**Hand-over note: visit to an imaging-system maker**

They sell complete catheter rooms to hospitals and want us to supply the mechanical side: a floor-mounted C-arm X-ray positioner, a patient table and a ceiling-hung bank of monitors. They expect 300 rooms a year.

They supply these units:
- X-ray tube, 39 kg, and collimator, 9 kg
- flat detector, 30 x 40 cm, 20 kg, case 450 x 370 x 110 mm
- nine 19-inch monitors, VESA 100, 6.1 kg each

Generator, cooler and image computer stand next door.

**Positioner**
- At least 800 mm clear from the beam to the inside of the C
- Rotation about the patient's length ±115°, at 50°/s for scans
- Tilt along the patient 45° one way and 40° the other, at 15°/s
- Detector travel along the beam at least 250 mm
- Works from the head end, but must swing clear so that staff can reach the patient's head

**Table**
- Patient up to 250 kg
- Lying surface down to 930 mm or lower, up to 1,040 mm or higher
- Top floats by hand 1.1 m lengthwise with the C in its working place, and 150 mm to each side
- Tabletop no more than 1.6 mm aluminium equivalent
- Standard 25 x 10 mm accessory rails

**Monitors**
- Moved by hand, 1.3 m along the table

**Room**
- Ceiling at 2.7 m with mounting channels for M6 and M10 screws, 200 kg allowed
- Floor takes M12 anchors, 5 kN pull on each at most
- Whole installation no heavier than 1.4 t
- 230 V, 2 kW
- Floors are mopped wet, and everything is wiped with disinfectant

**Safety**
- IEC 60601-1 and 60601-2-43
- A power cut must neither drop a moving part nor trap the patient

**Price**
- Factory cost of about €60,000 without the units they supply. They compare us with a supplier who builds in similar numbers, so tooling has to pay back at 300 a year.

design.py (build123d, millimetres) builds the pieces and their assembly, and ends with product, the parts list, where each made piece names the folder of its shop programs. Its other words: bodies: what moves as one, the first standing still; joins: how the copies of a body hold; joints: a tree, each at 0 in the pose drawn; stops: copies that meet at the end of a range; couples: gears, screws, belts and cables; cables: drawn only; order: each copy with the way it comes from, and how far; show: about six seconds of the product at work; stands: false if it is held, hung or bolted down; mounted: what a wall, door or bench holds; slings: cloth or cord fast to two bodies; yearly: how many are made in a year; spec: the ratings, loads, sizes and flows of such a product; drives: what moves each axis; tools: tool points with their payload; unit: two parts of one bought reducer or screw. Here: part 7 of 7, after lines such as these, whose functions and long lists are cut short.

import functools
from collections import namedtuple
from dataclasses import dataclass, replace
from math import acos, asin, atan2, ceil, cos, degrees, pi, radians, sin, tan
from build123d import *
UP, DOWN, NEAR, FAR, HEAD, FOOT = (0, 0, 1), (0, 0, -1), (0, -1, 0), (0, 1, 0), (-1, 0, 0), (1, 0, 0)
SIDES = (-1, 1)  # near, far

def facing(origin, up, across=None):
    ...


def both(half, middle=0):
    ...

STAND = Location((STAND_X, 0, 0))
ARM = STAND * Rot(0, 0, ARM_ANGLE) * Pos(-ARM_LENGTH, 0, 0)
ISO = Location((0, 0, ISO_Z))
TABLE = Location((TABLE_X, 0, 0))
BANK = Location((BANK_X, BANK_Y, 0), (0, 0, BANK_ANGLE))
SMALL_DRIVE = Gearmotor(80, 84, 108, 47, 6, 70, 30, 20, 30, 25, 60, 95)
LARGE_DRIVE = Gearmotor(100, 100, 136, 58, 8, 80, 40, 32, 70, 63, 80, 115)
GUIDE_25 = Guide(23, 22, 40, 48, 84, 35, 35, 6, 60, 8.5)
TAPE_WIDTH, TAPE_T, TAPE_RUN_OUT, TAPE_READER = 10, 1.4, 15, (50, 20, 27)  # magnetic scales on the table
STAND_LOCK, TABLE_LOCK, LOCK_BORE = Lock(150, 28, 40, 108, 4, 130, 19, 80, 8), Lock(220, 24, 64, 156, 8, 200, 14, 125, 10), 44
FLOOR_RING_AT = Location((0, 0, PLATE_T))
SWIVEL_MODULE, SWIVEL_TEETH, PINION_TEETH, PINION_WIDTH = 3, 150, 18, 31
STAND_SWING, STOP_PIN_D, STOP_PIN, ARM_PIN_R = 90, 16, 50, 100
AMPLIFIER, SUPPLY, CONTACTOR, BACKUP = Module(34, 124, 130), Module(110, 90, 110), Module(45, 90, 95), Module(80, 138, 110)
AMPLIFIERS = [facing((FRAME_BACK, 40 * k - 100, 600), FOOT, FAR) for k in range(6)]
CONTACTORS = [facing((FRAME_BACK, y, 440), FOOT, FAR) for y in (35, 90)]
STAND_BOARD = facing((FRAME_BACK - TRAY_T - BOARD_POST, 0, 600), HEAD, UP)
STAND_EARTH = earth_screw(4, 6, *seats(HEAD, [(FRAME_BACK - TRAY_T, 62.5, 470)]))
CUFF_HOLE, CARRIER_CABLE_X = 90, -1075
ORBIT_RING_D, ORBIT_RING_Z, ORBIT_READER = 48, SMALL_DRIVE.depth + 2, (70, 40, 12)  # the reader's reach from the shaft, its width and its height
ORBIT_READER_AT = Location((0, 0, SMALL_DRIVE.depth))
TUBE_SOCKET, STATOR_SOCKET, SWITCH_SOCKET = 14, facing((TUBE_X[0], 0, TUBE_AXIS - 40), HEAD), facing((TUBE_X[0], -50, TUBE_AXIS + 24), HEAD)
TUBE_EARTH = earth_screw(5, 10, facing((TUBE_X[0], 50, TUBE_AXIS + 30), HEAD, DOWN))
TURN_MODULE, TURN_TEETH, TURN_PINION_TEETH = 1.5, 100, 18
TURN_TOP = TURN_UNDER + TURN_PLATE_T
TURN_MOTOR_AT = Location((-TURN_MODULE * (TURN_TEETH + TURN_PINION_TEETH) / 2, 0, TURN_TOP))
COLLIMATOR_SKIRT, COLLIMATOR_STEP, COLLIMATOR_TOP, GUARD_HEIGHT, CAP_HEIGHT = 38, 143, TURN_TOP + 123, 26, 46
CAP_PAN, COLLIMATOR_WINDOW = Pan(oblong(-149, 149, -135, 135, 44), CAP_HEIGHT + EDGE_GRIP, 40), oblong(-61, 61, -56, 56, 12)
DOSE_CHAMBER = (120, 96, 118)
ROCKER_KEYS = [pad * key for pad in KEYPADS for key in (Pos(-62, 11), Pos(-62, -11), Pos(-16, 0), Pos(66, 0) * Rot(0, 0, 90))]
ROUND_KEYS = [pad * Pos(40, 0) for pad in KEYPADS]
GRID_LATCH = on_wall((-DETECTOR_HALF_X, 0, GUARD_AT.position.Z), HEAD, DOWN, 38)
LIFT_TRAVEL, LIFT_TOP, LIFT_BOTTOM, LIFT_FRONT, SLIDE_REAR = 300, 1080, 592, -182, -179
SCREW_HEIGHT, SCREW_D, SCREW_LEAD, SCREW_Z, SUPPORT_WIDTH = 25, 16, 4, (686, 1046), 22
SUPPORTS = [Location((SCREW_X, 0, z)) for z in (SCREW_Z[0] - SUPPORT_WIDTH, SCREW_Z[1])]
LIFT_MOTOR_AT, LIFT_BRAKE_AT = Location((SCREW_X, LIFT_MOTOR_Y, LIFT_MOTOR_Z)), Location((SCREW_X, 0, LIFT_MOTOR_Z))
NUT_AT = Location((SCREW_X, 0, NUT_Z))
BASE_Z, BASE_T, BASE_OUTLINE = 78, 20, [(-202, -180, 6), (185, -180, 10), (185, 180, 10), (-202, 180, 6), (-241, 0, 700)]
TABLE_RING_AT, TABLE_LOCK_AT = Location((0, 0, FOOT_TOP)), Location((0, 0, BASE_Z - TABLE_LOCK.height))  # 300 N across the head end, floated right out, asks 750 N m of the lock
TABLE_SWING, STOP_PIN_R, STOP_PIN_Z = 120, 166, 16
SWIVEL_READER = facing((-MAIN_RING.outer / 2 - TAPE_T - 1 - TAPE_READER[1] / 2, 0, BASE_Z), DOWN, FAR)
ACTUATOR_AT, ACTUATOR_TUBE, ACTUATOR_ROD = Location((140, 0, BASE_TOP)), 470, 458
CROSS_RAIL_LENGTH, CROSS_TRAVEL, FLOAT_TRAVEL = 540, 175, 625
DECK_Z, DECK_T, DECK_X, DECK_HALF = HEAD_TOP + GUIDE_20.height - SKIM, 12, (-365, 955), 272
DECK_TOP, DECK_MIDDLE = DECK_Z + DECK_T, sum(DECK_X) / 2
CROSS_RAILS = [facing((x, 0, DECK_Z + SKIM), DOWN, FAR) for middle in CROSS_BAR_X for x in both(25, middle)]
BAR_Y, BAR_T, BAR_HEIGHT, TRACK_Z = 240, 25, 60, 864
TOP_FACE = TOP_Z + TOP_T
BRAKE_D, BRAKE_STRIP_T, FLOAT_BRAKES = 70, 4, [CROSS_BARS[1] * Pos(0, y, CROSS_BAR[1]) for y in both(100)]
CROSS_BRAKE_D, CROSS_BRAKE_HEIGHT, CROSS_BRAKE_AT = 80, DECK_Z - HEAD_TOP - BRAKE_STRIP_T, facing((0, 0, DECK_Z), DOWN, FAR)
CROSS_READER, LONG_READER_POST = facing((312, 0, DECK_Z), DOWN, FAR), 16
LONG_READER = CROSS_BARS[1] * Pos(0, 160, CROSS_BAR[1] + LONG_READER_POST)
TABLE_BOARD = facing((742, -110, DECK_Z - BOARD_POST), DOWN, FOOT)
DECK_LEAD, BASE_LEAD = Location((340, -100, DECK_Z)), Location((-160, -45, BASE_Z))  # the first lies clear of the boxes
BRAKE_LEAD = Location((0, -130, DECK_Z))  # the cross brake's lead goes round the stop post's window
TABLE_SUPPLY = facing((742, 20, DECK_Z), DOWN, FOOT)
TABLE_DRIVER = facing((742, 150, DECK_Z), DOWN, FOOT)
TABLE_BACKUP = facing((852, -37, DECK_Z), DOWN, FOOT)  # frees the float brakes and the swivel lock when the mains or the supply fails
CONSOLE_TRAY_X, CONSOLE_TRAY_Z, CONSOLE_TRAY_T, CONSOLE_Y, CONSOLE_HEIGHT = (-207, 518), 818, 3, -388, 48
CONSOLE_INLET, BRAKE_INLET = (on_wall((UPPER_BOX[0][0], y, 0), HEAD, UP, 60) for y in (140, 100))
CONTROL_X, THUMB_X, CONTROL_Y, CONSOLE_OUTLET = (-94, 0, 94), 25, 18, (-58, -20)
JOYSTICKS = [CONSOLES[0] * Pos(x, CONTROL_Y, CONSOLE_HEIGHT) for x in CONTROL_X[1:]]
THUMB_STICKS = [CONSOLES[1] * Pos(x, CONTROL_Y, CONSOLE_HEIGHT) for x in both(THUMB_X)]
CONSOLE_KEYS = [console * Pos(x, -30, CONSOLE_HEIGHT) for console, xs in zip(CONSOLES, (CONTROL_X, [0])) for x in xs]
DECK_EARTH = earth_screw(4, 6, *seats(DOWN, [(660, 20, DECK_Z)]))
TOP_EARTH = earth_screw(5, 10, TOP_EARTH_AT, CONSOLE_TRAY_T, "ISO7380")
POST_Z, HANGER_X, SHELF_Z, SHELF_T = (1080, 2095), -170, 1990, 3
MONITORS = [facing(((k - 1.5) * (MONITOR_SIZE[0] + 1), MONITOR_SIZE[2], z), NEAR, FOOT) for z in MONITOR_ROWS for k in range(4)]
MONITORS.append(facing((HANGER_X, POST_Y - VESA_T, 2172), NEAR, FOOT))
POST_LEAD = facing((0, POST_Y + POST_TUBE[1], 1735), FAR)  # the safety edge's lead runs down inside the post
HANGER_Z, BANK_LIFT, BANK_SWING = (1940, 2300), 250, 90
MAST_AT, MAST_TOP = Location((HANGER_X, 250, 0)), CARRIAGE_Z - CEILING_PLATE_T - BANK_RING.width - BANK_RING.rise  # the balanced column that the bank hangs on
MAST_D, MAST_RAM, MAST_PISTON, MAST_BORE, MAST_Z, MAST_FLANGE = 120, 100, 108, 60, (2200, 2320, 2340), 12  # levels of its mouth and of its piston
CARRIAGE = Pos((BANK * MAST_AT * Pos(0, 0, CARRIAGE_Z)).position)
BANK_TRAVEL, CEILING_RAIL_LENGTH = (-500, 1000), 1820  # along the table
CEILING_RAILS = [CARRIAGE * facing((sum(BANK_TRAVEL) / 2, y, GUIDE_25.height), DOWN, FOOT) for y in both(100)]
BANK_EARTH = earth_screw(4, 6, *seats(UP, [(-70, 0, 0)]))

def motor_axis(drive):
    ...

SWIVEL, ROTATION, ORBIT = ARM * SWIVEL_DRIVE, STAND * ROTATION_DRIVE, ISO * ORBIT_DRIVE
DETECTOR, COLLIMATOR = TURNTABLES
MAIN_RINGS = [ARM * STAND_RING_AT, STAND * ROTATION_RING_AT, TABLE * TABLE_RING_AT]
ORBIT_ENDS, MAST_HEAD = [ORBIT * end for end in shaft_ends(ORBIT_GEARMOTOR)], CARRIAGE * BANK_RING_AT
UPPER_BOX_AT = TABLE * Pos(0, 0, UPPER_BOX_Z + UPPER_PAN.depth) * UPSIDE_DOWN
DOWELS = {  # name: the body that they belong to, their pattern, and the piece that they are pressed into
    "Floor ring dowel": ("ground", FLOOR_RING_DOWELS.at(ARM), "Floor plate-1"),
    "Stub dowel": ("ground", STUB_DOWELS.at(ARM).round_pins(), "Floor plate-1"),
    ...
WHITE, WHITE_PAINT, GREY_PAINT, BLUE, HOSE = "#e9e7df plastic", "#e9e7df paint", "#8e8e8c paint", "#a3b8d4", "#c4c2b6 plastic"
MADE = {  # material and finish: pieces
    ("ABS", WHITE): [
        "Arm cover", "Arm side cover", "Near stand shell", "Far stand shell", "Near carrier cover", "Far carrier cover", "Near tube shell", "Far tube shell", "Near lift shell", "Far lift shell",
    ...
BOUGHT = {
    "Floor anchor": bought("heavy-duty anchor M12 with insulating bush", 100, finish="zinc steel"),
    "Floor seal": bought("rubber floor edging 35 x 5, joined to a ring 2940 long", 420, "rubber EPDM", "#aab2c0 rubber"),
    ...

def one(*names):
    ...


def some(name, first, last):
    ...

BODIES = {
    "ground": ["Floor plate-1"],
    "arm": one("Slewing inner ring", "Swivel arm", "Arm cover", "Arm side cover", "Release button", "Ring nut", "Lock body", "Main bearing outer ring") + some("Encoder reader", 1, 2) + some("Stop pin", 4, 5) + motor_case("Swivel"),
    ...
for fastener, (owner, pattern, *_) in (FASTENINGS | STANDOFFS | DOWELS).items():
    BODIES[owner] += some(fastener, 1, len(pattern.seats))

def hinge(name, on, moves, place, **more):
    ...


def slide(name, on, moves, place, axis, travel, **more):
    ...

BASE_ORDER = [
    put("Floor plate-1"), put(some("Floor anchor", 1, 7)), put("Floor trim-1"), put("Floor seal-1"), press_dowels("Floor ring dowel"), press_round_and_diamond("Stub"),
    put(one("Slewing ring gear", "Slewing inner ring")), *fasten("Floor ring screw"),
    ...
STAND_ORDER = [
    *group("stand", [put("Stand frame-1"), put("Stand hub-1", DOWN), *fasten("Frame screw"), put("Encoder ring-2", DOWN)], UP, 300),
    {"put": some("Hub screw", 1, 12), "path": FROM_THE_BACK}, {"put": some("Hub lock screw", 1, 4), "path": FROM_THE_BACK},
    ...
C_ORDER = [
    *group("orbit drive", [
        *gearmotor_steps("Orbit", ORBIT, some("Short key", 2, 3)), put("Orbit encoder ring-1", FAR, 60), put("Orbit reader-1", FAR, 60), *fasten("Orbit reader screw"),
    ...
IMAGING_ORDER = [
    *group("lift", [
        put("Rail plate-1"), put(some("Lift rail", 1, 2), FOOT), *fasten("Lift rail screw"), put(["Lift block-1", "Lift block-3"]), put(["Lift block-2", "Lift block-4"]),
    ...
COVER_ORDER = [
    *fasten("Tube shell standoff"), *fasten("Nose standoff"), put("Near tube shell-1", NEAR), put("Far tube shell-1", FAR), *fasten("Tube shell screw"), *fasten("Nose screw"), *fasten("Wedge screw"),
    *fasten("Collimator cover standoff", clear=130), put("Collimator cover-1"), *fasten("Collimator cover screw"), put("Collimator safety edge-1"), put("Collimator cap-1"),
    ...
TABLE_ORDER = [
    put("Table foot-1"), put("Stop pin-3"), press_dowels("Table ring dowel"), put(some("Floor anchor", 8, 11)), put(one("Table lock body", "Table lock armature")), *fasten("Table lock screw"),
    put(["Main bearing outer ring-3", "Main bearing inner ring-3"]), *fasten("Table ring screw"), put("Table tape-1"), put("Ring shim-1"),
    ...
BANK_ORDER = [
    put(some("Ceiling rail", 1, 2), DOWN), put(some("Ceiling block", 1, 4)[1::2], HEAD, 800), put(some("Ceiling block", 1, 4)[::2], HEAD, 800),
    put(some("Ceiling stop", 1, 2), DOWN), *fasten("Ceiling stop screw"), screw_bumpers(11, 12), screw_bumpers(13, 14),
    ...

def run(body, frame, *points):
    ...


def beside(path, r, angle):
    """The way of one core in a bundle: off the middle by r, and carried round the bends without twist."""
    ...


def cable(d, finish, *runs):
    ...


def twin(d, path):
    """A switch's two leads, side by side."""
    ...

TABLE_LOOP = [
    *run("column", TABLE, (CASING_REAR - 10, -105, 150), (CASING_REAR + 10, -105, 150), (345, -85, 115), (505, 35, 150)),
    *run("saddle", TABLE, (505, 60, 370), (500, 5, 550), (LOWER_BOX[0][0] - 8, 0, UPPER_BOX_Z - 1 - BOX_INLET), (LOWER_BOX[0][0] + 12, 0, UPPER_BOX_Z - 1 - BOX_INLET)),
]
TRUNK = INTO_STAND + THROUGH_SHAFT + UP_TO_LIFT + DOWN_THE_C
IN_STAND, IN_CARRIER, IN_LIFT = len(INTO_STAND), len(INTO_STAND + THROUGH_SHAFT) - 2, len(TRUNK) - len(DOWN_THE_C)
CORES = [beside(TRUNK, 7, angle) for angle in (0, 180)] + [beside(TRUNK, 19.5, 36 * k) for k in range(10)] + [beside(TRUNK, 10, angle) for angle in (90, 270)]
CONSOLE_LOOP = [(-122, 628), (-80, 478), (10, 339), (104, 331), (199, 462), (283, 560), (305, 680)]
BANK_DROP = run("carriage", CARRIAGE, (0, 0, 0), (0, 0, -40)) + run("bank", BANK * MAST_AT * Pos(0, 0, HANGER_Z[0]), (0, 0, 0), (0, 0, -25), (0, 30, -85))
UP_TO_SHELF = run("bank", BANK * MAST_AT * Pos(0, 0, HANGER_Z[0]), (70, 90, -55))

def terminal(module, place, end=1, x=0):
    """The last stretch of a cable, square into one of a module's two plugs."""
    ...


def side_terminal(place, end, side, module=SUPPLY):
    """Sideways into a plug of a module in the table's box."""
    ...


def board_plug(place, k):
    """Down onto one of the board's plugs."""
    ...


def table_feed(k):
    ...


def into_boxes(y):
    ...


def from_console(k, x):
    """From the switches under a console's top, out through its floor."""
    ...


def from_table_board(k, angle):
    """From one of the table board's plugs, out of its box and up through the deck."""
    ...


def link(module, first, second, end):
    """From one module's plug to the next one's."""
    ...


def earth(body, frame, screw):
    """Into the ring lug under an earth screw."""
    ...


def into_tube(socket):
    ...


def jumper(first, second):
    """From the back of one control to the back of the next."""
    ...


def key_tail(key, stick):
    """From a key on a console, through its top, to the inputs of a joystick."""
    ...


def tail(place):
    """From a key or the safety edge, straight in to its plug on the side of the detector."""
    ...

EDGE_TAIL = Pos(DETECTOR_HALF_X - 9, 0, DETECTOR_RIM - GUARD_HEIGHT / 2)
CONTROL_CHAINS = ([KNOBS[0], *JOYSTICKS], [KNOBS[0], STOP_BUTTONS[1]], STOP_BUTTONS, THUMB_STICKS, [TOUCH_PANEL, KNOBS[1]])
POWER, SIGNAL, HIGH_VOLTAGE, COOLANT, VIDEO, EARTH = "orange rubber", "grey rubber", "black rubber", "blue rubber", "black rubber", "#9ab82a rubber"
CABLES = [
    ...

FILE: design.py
    cable(6, WHITE, from_console(0, -3), run("top", TABLE, *((x, CONSOLE_Y + CONSOLE_OUTLET[1], z) for x, z in CONSOLE_LOOP)), from_console(2, -3)[::-1]),  # W26
    cable(6, WHITE, from_console(0, 3), run("top", TABLE, (-95, -370, 795), (70, -370, 795)), from_console(1, 0)[::-1]),  # W27
    cable(
        6, WHITE, from_console(2, 3), run("top", TABLE, (328, -365, 785)), run("saddle", TABLE, (345, -250, 775), (420, -155, 758)),
        run("saddle", UPPER_BOX_AT * CONSOLE_INLET, (0, 0, 8), (0, 0, -10)), run("saddle", TABLE, (700, -75, 755), *board_plug(TABLE_BOARD, 2)),
    ),  # W28: a spiral cord, drawn straight
    cable(5, SIGNAL, run("saddle", TABLE, *side_terminal(TABLE_SUPPLY, 1, 1)[::-1], *side_terminal(TABLE_BACKUP, -1, -1, BACKUP))),  # W29
    cable(5, SIGNAL, run("saddle", TABLE, *side_terminal(TABLE_BACKUP, 1, -1, BACKUP)[::-1], (795, -74, 710), (725, -78, 728), *board_plug(TABLE_BOARD, 0))),  # W48
    cable(6, POWER, run("saddle", TABLE, *side_terminal(TABLE_SUPPLY, -1, -1)[::-1], (695, 85, 710), *side_terminal(TABLE_DRIVER, 1, -1))),  # W30
    cable(5, SIGNAL, run("saddle", TABLE, *side_terminal(TABLE_DRIVER, -1, -1)[::-1], (675, 172, 708), (660, 120, 720), (660, -40, 735), *board_plug(TABLE_BOARD, 1))),  # W31
    cable(4, SIGNAL, from_table_board(6, 0), run("saddle", TABLE * FLOAT_BRAKES[0], (88, 0, 4), (BRAKE_D, 0, 20), (BRAKE_D / 2, 0, 20))),  # W32
    cable(4, SIGNAL, *(run("saddle", TABLE * brake, (BRAKE_D / 2, 0, 10), (55, 0, 8), (BRAKE_D, -side * 45, -15))[::-side] for brake, side in zip(FLOAT_BRAKES, SIDES))),
    cable(
        4, SIGNAL, run("ground", TABLE * TABLE_LOCK_AT, (-LOCK_BORE / 2, 0, 12), (-12, 0, 28)), run("column", TABLE, (-12, 0, 100), (5, -55, 165), (110, -105, 165)), table_feed(1),
        into_boxes(-16), run("saddle", TABLE, (728, -24, 702), (722, -60, 706), (760, -110, 715), *board_plug(TABLE_BOARD, 7)),
    ),  # W33
    cable(
        4, SIGNAL, from_table_board(8, 90), run("saddle", TABLE, (336, -122, 854), (318, -185, 876), (270, -209, 879), (230, -210, 879), (75, -210, 879), (45, -208, 879), (10, -186, 874)),
        run("saddle", TABLE * BRAKE_LEAD, (0, -12, 42), (0, 0, DECK_T + 5), (0, 0, 2), (0, 22, -14)), run("saddle", TABLE * CROSS_BRAKE_AT, (-CROSS_BRAKE_D, 0, 12), (-CROSS_BRAKE_D / 2, 0, 12)),
    ),  # W34
    *(
        cable(7, VIDEO, beside(BANK_DROP, 14, 40 * k), UP_TO_SHELF if monitor is MONITORS[-1] else [], run("bank", BANK * monitor, (85, 85, -215), (85, 85, -25), (85, 85, 0)))
        for k, monitor in enumerate(MONITORS)
    ),  # W35
    cable(
        4, SIGNAL, beside(BANK_DROP, 23, 220), run("bank", BANK, (-158, 238, 1790), (-80, 212, 1752)), run("bank", BANK * POST_LEAD, (0, 0, 12), (0, 0, -14)),
        run("bank", BANK, (0, 150, 1695), (0, 145, 1640), (0, 145, POST_Z[0] + 20), (0, 145, POST_Z[0])),
    ),  # W50
    *(lead for place in (*ROCKER_KEYS, *ROUND_KEYS, GRID_LATCH, EDGE_TAIL) for lead in twin(1, tail(place))),  # W36
    *(lead for chain in CONTROL_CHAINS for pair in zip(chain, chain[1:]) for lead in twin(1.6, jumper(*pair))),  # W37
    *(lead for key, stick in zip(CONSOLE_KEYS, [JOYSTICKS[0], *JOYSTICKS, THUMB_STICKS[0]]) for lead in twin(1, key_tail(key, stick))),
    *twin(1, run("collimator", COLLIMATOR * Pos(0, 0, COLLIMATOR_TOP + 10), (0, CAP_PAN.outline[0][1] + 9, 0), (0, -58, 0), (0, -46, -5), (0, -45, TURN_TOP + DOSE_CHAMBER[2] - COLLIMATOR_TOP - 10))),  # W38
    cable(
        14, VIDEO, run("ground", CARRIAGE, (200, 44, GUIDE_25.height), (290, 44, 20), (540, 44, 20), (560, 44, 20), (604, 0, 20)),
        run("carriage", CARRIAGE, (560, -44, 20), (540, -44, 20), (200, -30, 20), (45, 0, 22), (0, 0, 0)),
    ),  # W39: it lies in a drag chain between the rails
    cable(
        6, SIGNAL, run("ground", TABLE, (12, 0, 0), (12, 0, 30)), run("column", TABLE, (12, 0, 100), (24, -62, 128), (110, -105, 136)), TABLE_LOOP,
        into_boxes(8), run("saddle", TABLE, (750, -25, 698), (754, -58, 712), *board_plug(TABLE_BOARD, 9)),
    ),  # W40
    cable(3, SIGNAL, run("stand", STAND, *board_plug(STAND_BOARD, 1)[::-1], (-176, -50, 548), (-125, -75, 512), (0, -85, 512), (34, -100, 535), *terminal(AMPLIFIER, AMPLIFIERS[0], -1, -6))),  # W41
    *(cable(3, SIGNAL, link(AMPLIFIER, *pair, -1)) for pair in zip(AMPLIFIERS, AMPLIFIERS[1:])),
    cable(
        4, SIGNAL, run("column", TABLE * SWIVEL_READER, (-TAPE_READER[0] / 2, 0, 20), (-36, 0, 18)), run("column", TABLE * BASE_LEAD, (-2, 0, 0), (0, 0, BASE_T), (14, -2, BASE_T + 8)),
        run("column", TABLE, (-110, -60, 104), (-80, -92, 104), (-30, -112, 112), (110, -120, 135)), table_feed(3),
        into_boxes(-11), run("saddle", TABLE, (756, -20, 702), (770, -55, 712), *board_plug(TABLE_BOARD, 3)),
    ),  # W42
    cable(4, SIGNAL, from_table_board(4, 180)[:-3], run("saddle", TABLE * CROSS_READER, (-60, 36, 18), (-42, 4, 14), (-TAPE_READER[0] / 2, 0, 14))),  # W43
    cable(
        4, SIGNAL, from_table_board(5, 270), run("saddle", TABLE, (338, -82, 846), (335, 0, 836), (325, 125, 842)),
        run("saddle", TABLE * LONG_READER, (50, 0, 12), (TAPE_READER[0] / 2, 0, 14)),
    ),  # W44
    cable(10, POWER, CORES[11], run("C", ISO, (-366, 0, -852)), into_tube(STATOR_SOCKET)),  # W45
    cable(5, SIGNAL, CORES[12], run("C", ISO, (-374, -23, -846)), into_tube(SWITCH_SOCKET)),  # W46
    cable(5, EARTH, CORES[13], run("C", ISO, (-374, 23, -846), (-275, 48, -773)), earth("C", ISO, TUBE_EARTH)),  # W47
    cable(
        4, SIGNAL, run("stand", STAND, *board_plug(STAND_BOARD, 2)[::-1], (-190, -68, 690), (-186, -74, 960), (-135, -30, 1024)), beside(TRUNK, 27, 342)[IN_STAND + 1:IN_CARRIER],
        run("carrier", ISO, (-1180, 2, -28), (-1120, 12, -50), (CARRIER_CABLE_X - 2, 8, -120), (CARRIER_CABLE_X, 8, -158), (-1088, 40, -205)),
        run("carrier", ORBIT * ORBIT_READER_AT * Pos(ORBIT_READER[0], 0, ORBIT_READER[2] / 2), (70, -8, 0), (15, 0, 0), (0, 0, 0)),
    ),  # W49
    cable(3, EARTH, run("stand", STAND, *terminal(CONTACTOR, CONTACTORS[1], 1, 7)[::-1], (32, 82, 490), (0, 82, 520), (-100, 82, 512), (-122, 82, 511), (-132, 75, 490)), earth("stand", STAND, STAND_EARTH)),
    cable(3, EARTH, run("saddle", TABLE, *terminal(SUPPLY, TABLE_SUPPLY, 1, -7)[::-1], (715, 0, 695), (675, 10, 703)), earth("saddle", TABLE, DECK_EARTH)),
    cable(3, EARTH, from_console(2, 3)[:2], earth("top", TABLE, TOP_EARTH)),
    cable(3, EARTH, run("carriage", CARRIAGE, (0, 0, 0), (-25, 0, 18)), earth("carriage", CARRIAGE, BANK_EARTH)),
]

product = {
    "name": "Floor-mounted C-arm angiography system",
    "yearly": 300,
    "pieces": {
        **{name: {"folder": name.lower().replace(" ", "_"), "material": material, "finish": finish} for (material, finish), names in MADE.items() for name in names},
        "Motion board": {"folder": "motion_board", "material": "FR4", "finish": "green plastic"},
        **BOUGHT,
    },
    "bodies": BODIES,
    "joins": [
        ["Floor trim-1", "Floor plate-1", "glue"], ["Floor seal-1", "Floor trim-1", "glue"],  # hygienic silicone
        *([f"Encoder ring-{k}", seat, "glue"] for k, seat in enumerate(one("Encoder stub", "Stand hub", "Rotation shaft"), 1)), ["Orbit encoder ring-1", "Orbit output shaft-1", "glue"],
        *([copy, seat, "press"] for name, (_, pattern, seat) in DOWELS.items() for copy in some(name, 1, len(pattern.seats))),  # the round ones: m6 in H7 with retaining compound
        *([f"End buffer-{k}", f"Stop block-{k}", "glue"] for k in range(1, 5)),
        ["Table tape-1", "Main bearing outer ring-3", "glue"], ["Long tape-1", "Tabletop-1", "glue"], *([strip, "Table head-1", "glue"] for strip in one("Cross tape", "Cross brake strip")),
        *([wire, "C profile-1", "glue"] for wire in some("Inner running wire", 1, 2) + some("Outer running wire", 1, 2)),
        *([strip, "C profile-1", "glue"] for strip in some("Flank strip", 1, 2)),
        *([f"Stop pin-{k}", seat, "press"] for k, seat in enumerate(one("Column base", "Column base", "Table foot", "Swivel arm", "Swivel arm"), 1)),  # p6 in H7
        ["Lift pulley-1", "Ball screw-1", "clamp"], ["Lift pulley-2", "Lift rotor-1", "clamp"],
        *([f"Pinion bearing inner ring-{k}", f"Turn pinion-{k}", "press"] for k in (1, 2)),
        ["Detector safety edge-1", "Detector shell-1", "glue"], ["Detector guard-1", "Detector safety edge-1", "press"],
        ["Collimator safety edge-1", "Collimator cover-1", "glue"], ["Collimator cap-1", "Collimator safety edge-1", "press"],
        *([key, "Detector shell-1", "glue"] for key in some("Double key", 1, len(ROCKER_KEYS)) + some("Single key", 1, len(ROUND_KEYS))),
        *([key, "Joystick console-1", "glue"] for key in some("Console key", 1, 3)), ["Console key-4", "Collimator console-1", "glue"],
        ["Grid release strip-1", "Detector guard-1", "glue"], *([strip, "Tabletop-1", "glue"] for strip in some("Brake strip", 1, 2)),
        ["Bellows-1", "Casing-1", "glue"], ["Bellows-1", "Table head-1", "glue"],  # self-adhesive hook-and-loop tape
        ["Hose grommet-1", "Casing back-1", "press"], ["Hose grommet-2", "Lower box-1", "press"], ["Base grommet-1", "Column base-1", "press"],
        *([grommet, "Console tray-1", "press"] for grommet in some("Cord grommet", 1, 3)), *([grommet, "Saddle deck-1", "press"] for grommet in some("Deck grommet", 1, 2)),
        ["Body pad cover-1", "Body pad liner-1", "sew"], ["Foot pad cover-1", "Foot pad liner-1", "sew"],  # the seams are taped tight
        ["Body pad liner-1", "Tabletop-1", "rests"], ["Foot pad liner-1", "Tabletop-1", "rests"],
        ["Column-1", "Column base-1", "weld"], ["Ram-1", "Ram cap-1", "weld"],  # MAG fillet welds, as on the monitor frame
        *([gusset, plate, "weld"] for name, end in (("Column", "Column base"), ("Ram", "Ram cap")) for gusset in some(f"{name} gusset", 1, 2) for plate in one(name, end)),
        ["Bank hanger-1", "Hanger foot-1", "weld"], ["Bank link-1", "Bank hanger-1", "weld"], ["Bank post-1", "Bank link-1", "weld"],
        *([tube, other, "weld"] for tube in some("Cross tube", 1, 2) for other in one("Bank post", "Bank handle")),
        *([f"Monitor plate-{k}", f"Cross tube-{(k + 3) // 4}", "weld"] for k in range(1, 9)),
        ["Monitor plate-9", "Bank hanger-1", "weld"], ["Monitor shelf-1", "Bank hanger-1", "weld"],
        *([plug, "Bank handle-1", "press"] for plug in some("Tube plug", 1, 2)),
        *(["Bank safety edge-1", seat, "glue"] for seat in one("Bank handle", "Handle clamp", "Bank post")),
    ],
    "joints": [
        hinge("swivel", "ground", "arm", ARM * FLOOR_RING_AT, range=[-35, 90]),
        hinge("swivel pinion", "arm", "swivel pinion", SWIVEL),
        hinge("swivel rotor", "arm", "swivel rotor", SWIVEL * motor_axis(SMALL_DRIVE)),
        hinge("stand turn", "arm", "stand", MAIN_RINGS[0], range=both(STAND_SWING), holds_by=one("Lock body", "Lock armature")),
        hinge("rotation", "stand", "carrier", MAIN_RINGS[1], range=both(130)),
        hinge("rotation pulley", "stand", "rotation pulley", ROTATION),
        hinge("rotation rotor", "stand", "rotation rotor", ROTATION * motor_axis(LARGE_DRIVE)),
        hinge("orbit", "carrier", "C", facing(ISO.position, NEAR), range=[-45, 53], after={"table lift": 50}),
        hinge("orbit pulley", "carrier", "orbit pulley", ORBIT),
        hinge("orbit rotor", "carrier", "orbit rotor", ORBIT * motor_axis(SMALL_DRIVE)),
        slide("detector lift", "C", "slide", ISO * NUT_AT, UP, [-LIFT_TRAVEL, 0]),
        hinge("ball screw", "C", "ball screw", ISO * SUPPORTS[0]),
        hinge("lift rotor", "C", "lift rotor", ISO * LIFT_MOTOR_AT),
        hinge("detector turn", "slide", "detector", DETECTOR, range=both(90)),
        hinge("detector pinion", "slide", "detector pinion", DETECTOR * TURN_MOTOR_AT),
        hinge("collimator turn", "C", "collimator", COLLIMATOR, range=both(90)),
        hinge("collimator pinion", "collimator", "collimator pinion", COLLIMATOR * TURN_MOTOR_AT),
        hinge("table swivel", "ground", "column", MAIN_RINGS[2], range=both(TABLE_SWING), holds_by=one("Table lock body", "Table lock armature")),
        slide("table lift", "column", "head", TABLE * ACTUATOR_AT, UP, [775 - TOP_FACE, 1100 - TOP_FACE], after={"bank lift": 200}),  # under the bank its safety edge stops the table, until the bank is pushed up
        slide("cross float", "head", "saddle", TABLE * CROSS_RAILS[0], FAR, both(CROSS_TRAVEL), holds_by=one("Cross brake", "Cross brake strip")),
        slide("long float", "saddle", "top", TABLE * Pos(DECK_MIDDLE, 0, TRACK_Z), FOOT, both(FLOAT_TRAVEL), holds_by=one("Float brake", "Brake strip"), after={"swivel": -35, "stand turn": 90}),
        slide("bank travel", "ground", "carriage", CEILING_RAILS[0], FOOT, BANK_TRAVEL, holds_by=one("Ceiling block", "Ceiling rail")),
        hinge("bank swivel", "carriage", "mast", MAST_HEAD, range=both(BANK_SWING), holds_by=one("Bank bearing outer ring", "Bank bearing inner ring")),
        slide("bank lift", "mast", "bank", BANK * MAST_AT * Pos(0, 0, MAST_Z[1]), UP, [0, BANK_LIFT], holds_by=one("Mast case", "Mast ram")),  # balanced: it gives way to a hand, or to the rising table
    ],
    "stops": [
        {"joint": "stand turn", "at": -STAND_SWING, "between": ["Stop dog-1", "Stop pin-4"]},
        {"joint": "stand turn", "at": STAND_SWING, "between": ["Stop dog-1", "Stop pin-5"]},
        {"joint": "detector lift", "at": 0, "between": one("Nut block", "Rail plate")},
        {"joint": "detector lift", "at": -LIFT_TRAVEL, "between": one("Nut block", "Rail plate")},
        {"joint": "table swivel", "at": -TABLE_SWING, "between": ["Stop pin-2", "Stop pin-3"]},
        {"joint": "table swivel", "at": TABLE_SWING, "between": ["Stop pin-1", "Stop pin-3"]},
        {"joint": "cross float", "at": CROSS_TRAVEL, "between": ["Stop post-1", "Bumper-6"]},
        {"joint": "cross float", "at": -CROSS_TRAVEL, "between": ["Stop post-1", "Bumper-9"]},
        {"joint": "long float", "at": -FLOAT_TRAVEL, "between": one("Stop lug", "Bumper")},
        {"joint": "long float", "at": FLOAT_TRAVEL, "between": ["Stop lug-1", "Bumper-3"]},
        *({"joint": "bank travel", "at": end, "between": ["Ceiling plate-1", bumper]} for end, bumper in zip(BANK_TRAVEL, ("Bumper-11", "Bumper-13"))),
        *({"joint": "bank swivel", "at": end, "between": ["Mast case-1", stop]} for end, stop in zip(both(BANK_SWING), ("Mast stop-2", "Mast stop-1"))),
        *({"joint": "bank lift", "at": end, "between": one("Mast ram", "Mast case")} for end in (0, BANK_LIFT)),
    ],
    "couples": [
        {"follows": "swivel pinion", "drive": "swivel", "ratio": SWIVEL_TEETH / PINION_TEETH, "between": one("Swivel pinion", "Slewing ring gear")},
        {"follows": "swivel rotor", "drive": "swivel pinion", "ratio": 240, "between": one("Swivel rotor", "Swivel output shaft"), "unit": True},
        {"follows": "rotation pulley", "drive": "rotation", "between": one("Rotation pulley", "Rotation wheel"), "belt": "Rotation belt-1"},
        {"follows": "rotation rotor", "drive": "rotation pulley", "ratio": 80, "between": one("Rotation rotor", "Rotation output shaft"), "unit": True},
        {"follows": "orbit pulley", "drive": "orbit", "between": one("Orbit pulley", "Orbit belt"), "belt": "Orbit belt loop-1"},
        {"follows": "orbit rotor", "drive": "orbit pulley", "ratio": 40, "between": one("Orbit rotor", "Orbit output shaft"), "unit": True},
        {"follows": "ball screw", "drive": "detector lift", "ratio": -360 / SCREW_LEAD, "between": one("Ball screw", "Ball nut"), "unit": True},
        {"follows": "lift rotor", "drive": "ball screw", "between": ["Lift pulley-2", "Lift pulley-1"], "belt": "Lift belt-1"},
        {"follows": "detector pinion", "drive": "detector turn", "ratio": -TURN_TEETH / TURN_PINION_TEETH, "between": one("Turn pinion", "Turn gear")},
        {"follows": "collimator pinion", "drive": "collimator turn", "ratio": TURN_TEETH / TURN_PINION_TEETH, "between": ["Turn pinion-2", "Turn gear-2"]},
    ],
    "drives": [
        {"joint": "swivel", "by": one("Swivel stator", "Swivel rotor"), "rated": 500, "peak": 800, "speed": 9, "brake": True},  # 2000:1; the clutch slips at the peak
        {"joint": "rotation", "by": one("Rotation stator", "Rotation rotor"), "rated": 870, "peak": 1100, "speed": 60, "brake": True},  # 320:1 at 85%; the clutch slips at the peak
        {"joint": "orbit", "by": one("Orbit stator", "Orbit rotor"), "rated": 900, "peak": 1500, "speed": 18, "brake": True},  # 1000:1
        {"joint": "detector lift", "by": one("Lift stator", "Lift rotor"), "rated": 640, "peak": 1900, "speed": 90, "brake": True},
        {"joint": "detector turn", "by": one("Turn motor", "Turn motor shaft"), "rated": 17, "peak": 35, "speed": 20},
        {"joint": "collimator turn", "by": ["Turn motor-2", "Turn motor shaft-2"], "rated": 17, "peak": 35, "speed": 20},
        {"joint": "table lift", "by": one("Actuator case", "Actuator rod"), "rated": 8000, "peak": 12000, "speed": 40, "brake": True},
    ],
    "tools": [
        {"on": "Flat detector-1", "at": (DETECTOR * Pos(0, 0, -95)).position, "payload_kg": 0},  # the C carries only its own detector and tube
        {"on": "Tabletop-1", "at": (TABLE * Pos(-1000, 0, TOP_FACE)).position, "payload_kg": 250},
    ],
    "slings": [["Bellows-1", "column", "head"]],
    # Rails. 230 V 10 A, from the system cabinet: W3 to the stand's two safety contactors in series (W4), from them to the six amplifiers (W6) and,
    #   ahead of them, to its supply (W5); 230 V 4 A: W24 to the table's supply and lift driver (W30); 230 V 2 A: W39 to the monitors, with their video (W35).
    # Each has its breaker in the cabinet. The earth cores of W3, W24, W28 and W39 end on screws of their own in the board tray, the saddle deck,
    #   the console tray and the ceiling plate; arm, carrier, C, slide, collimator and column are earthed through their motors' cables.
    #   24 V 10 A, from each supply to its motion board (W7; in the table W29 to the backup battery and W48 from it), which makes 3.3 V for its own logic.
    # Tube, from the generator. 125 kV and the filaments: W1, W2; the anode's stator, three phases of 400 V 10 A from the starter, screened: W45; the thermal and
    #   pressure switches, 24 V, in series in the exposure release, which they break: W46; the housing's earth, 6 mm2, on a screw of its own: W47.
    # Motors. One hybrid cable each carries windings, earth, motor encoder and the brake, if there is one. Amplifier 1, swivel, 4.5 A peak: W10; 2, rotation, 12 A: W11; 3, orbit, 8 A: W12;
    #   4, detector lift, 3 A: W13, with a branch to the brake and encoder on the screw itself, which closes if screw and motor disagree; 5, detector turn, 1 A: W14;
    #   6, collimator turn, 1 A: W16; lift driver, table actuator, 6 A: W25. What a sinking load feeds back goes into its amplifier's own braking resistor.
    # Stand board, 2.1 A. CAN and stop loop: W9; both contactors' coils: W8 and its link; the amplifiers' CAN: W41 and its links; output encoders of swivel, stand turn and rotation:
    #   W18, W19, W20; of the orbit, on the CAN plug that takes the consoles in the table: W49; stand lock: W21; its release button: W22; ready lamp: W23.
    #   Detector: W15, with the tails of its keys and safety edge (W36); collimator: W17, with its safety edge (W38).
    # Table board, the same again, 4.4 A. Consoles, with CAN joysticks, palm switches and the stop buttons in series (W37): W26, W27 and the spiral cord W28; the driver's CAN and
    #   torque off: W31; long float brakes: W32; swivel lock: W33; cross float brake: W34; readers of swivel, cross float and long float: W42, W43, W44.
    # Stop loop and CAN run from the consoles across the table board into W40, and through the floor duct and the cabinet into W9. A stop button so drops the two relays
    #   of both boards: they open the contactors and switch the lift driver off, and every motor's brake closes. The float brakes and locks are fed ahead of the relays,
    #   so the patient can still be drawn clear. If the mains or the table's supply fails, the backup battery keeps table board and consoles alive: the palm switches
    #   free the float brakes and the swivel lock for 10 minutes in all. A safety edge reports to the controller, which stops all axes and then lets them only back away.
    #   The monitor bank's edge does so by W50 and on through W39, to an input in the cabinet on the same CAN.
    # With the stand at the head end the top's headward stroke overlaps the C; all of it is for the stand's side positions. From the absolute readers and encoders
    #   (W18 to W20, W49, W42 to W44) the controller knows the gap, and closes the float brakes short of the C: at 0.3 m/s they stop the rated patient within 60 mm.
    # With the lift's absolute encoder (W25, W31) it also stops tilt and table short of each other.
    "cables": CABLES,
    "order": BASE_ORDER + STAND_ORDER + C_ORDER + IMAGING_ORDER + COVER_ORDER + TABLE_ORDER + BANK_ORDER,
    "show": [
        {"move": {"bank lift": 200, "bank swivel": 25, "bank travel": -200, "long float": 300, "cross float": -40, "table lift": 20, "detector lift": -160}, "seconds": 1.4},
        {"move": {"rotation": 45, "orbit": 25, "cross float": 0, "detector lift": -80, "detector turn": 30, "collimator turn": 30}, "seconds": 1.5},
        {"move": {"rotation": -90, "orbit": -15, "table lift": 70, "detector lift": 0, "detector turn": -30, "collimator turn": -30}, "seconds": 2},
        {"move": {"rotation": 0, "orbit": 0, "detector turn": 0, "collimator turn": 0}, "seconds": 1.5},
        {"move": {"swivel": 35, "stand turn": 20, "table swivel": 15, "table lift": -120}, "seconds": 1.4},
        {"move": {"swivel": 0, "stand turn": 0, "table swivel": 0, "table lift": 0, "long float": 0, "bank lift": 0, "bank swivel": 0, "bank travel": 0}, "seconds": 1.4},
    ],
    "stands": False,
    "mounted": one("Floor plate", "Table foot", "Ceiling outlet") + some("Floor anchor", 1, 11) + some("Ceiling rail", 1, 2) + some("Ceiling stop", 1, 2) + some("Ceiling stop screw", 1, 8),
    "spec": {"grams": 1220000, "volts": 230, "watts": 2000},  # stand 670 kg and table 450 kg; 100 kg for the monitor bank is an estimate
}
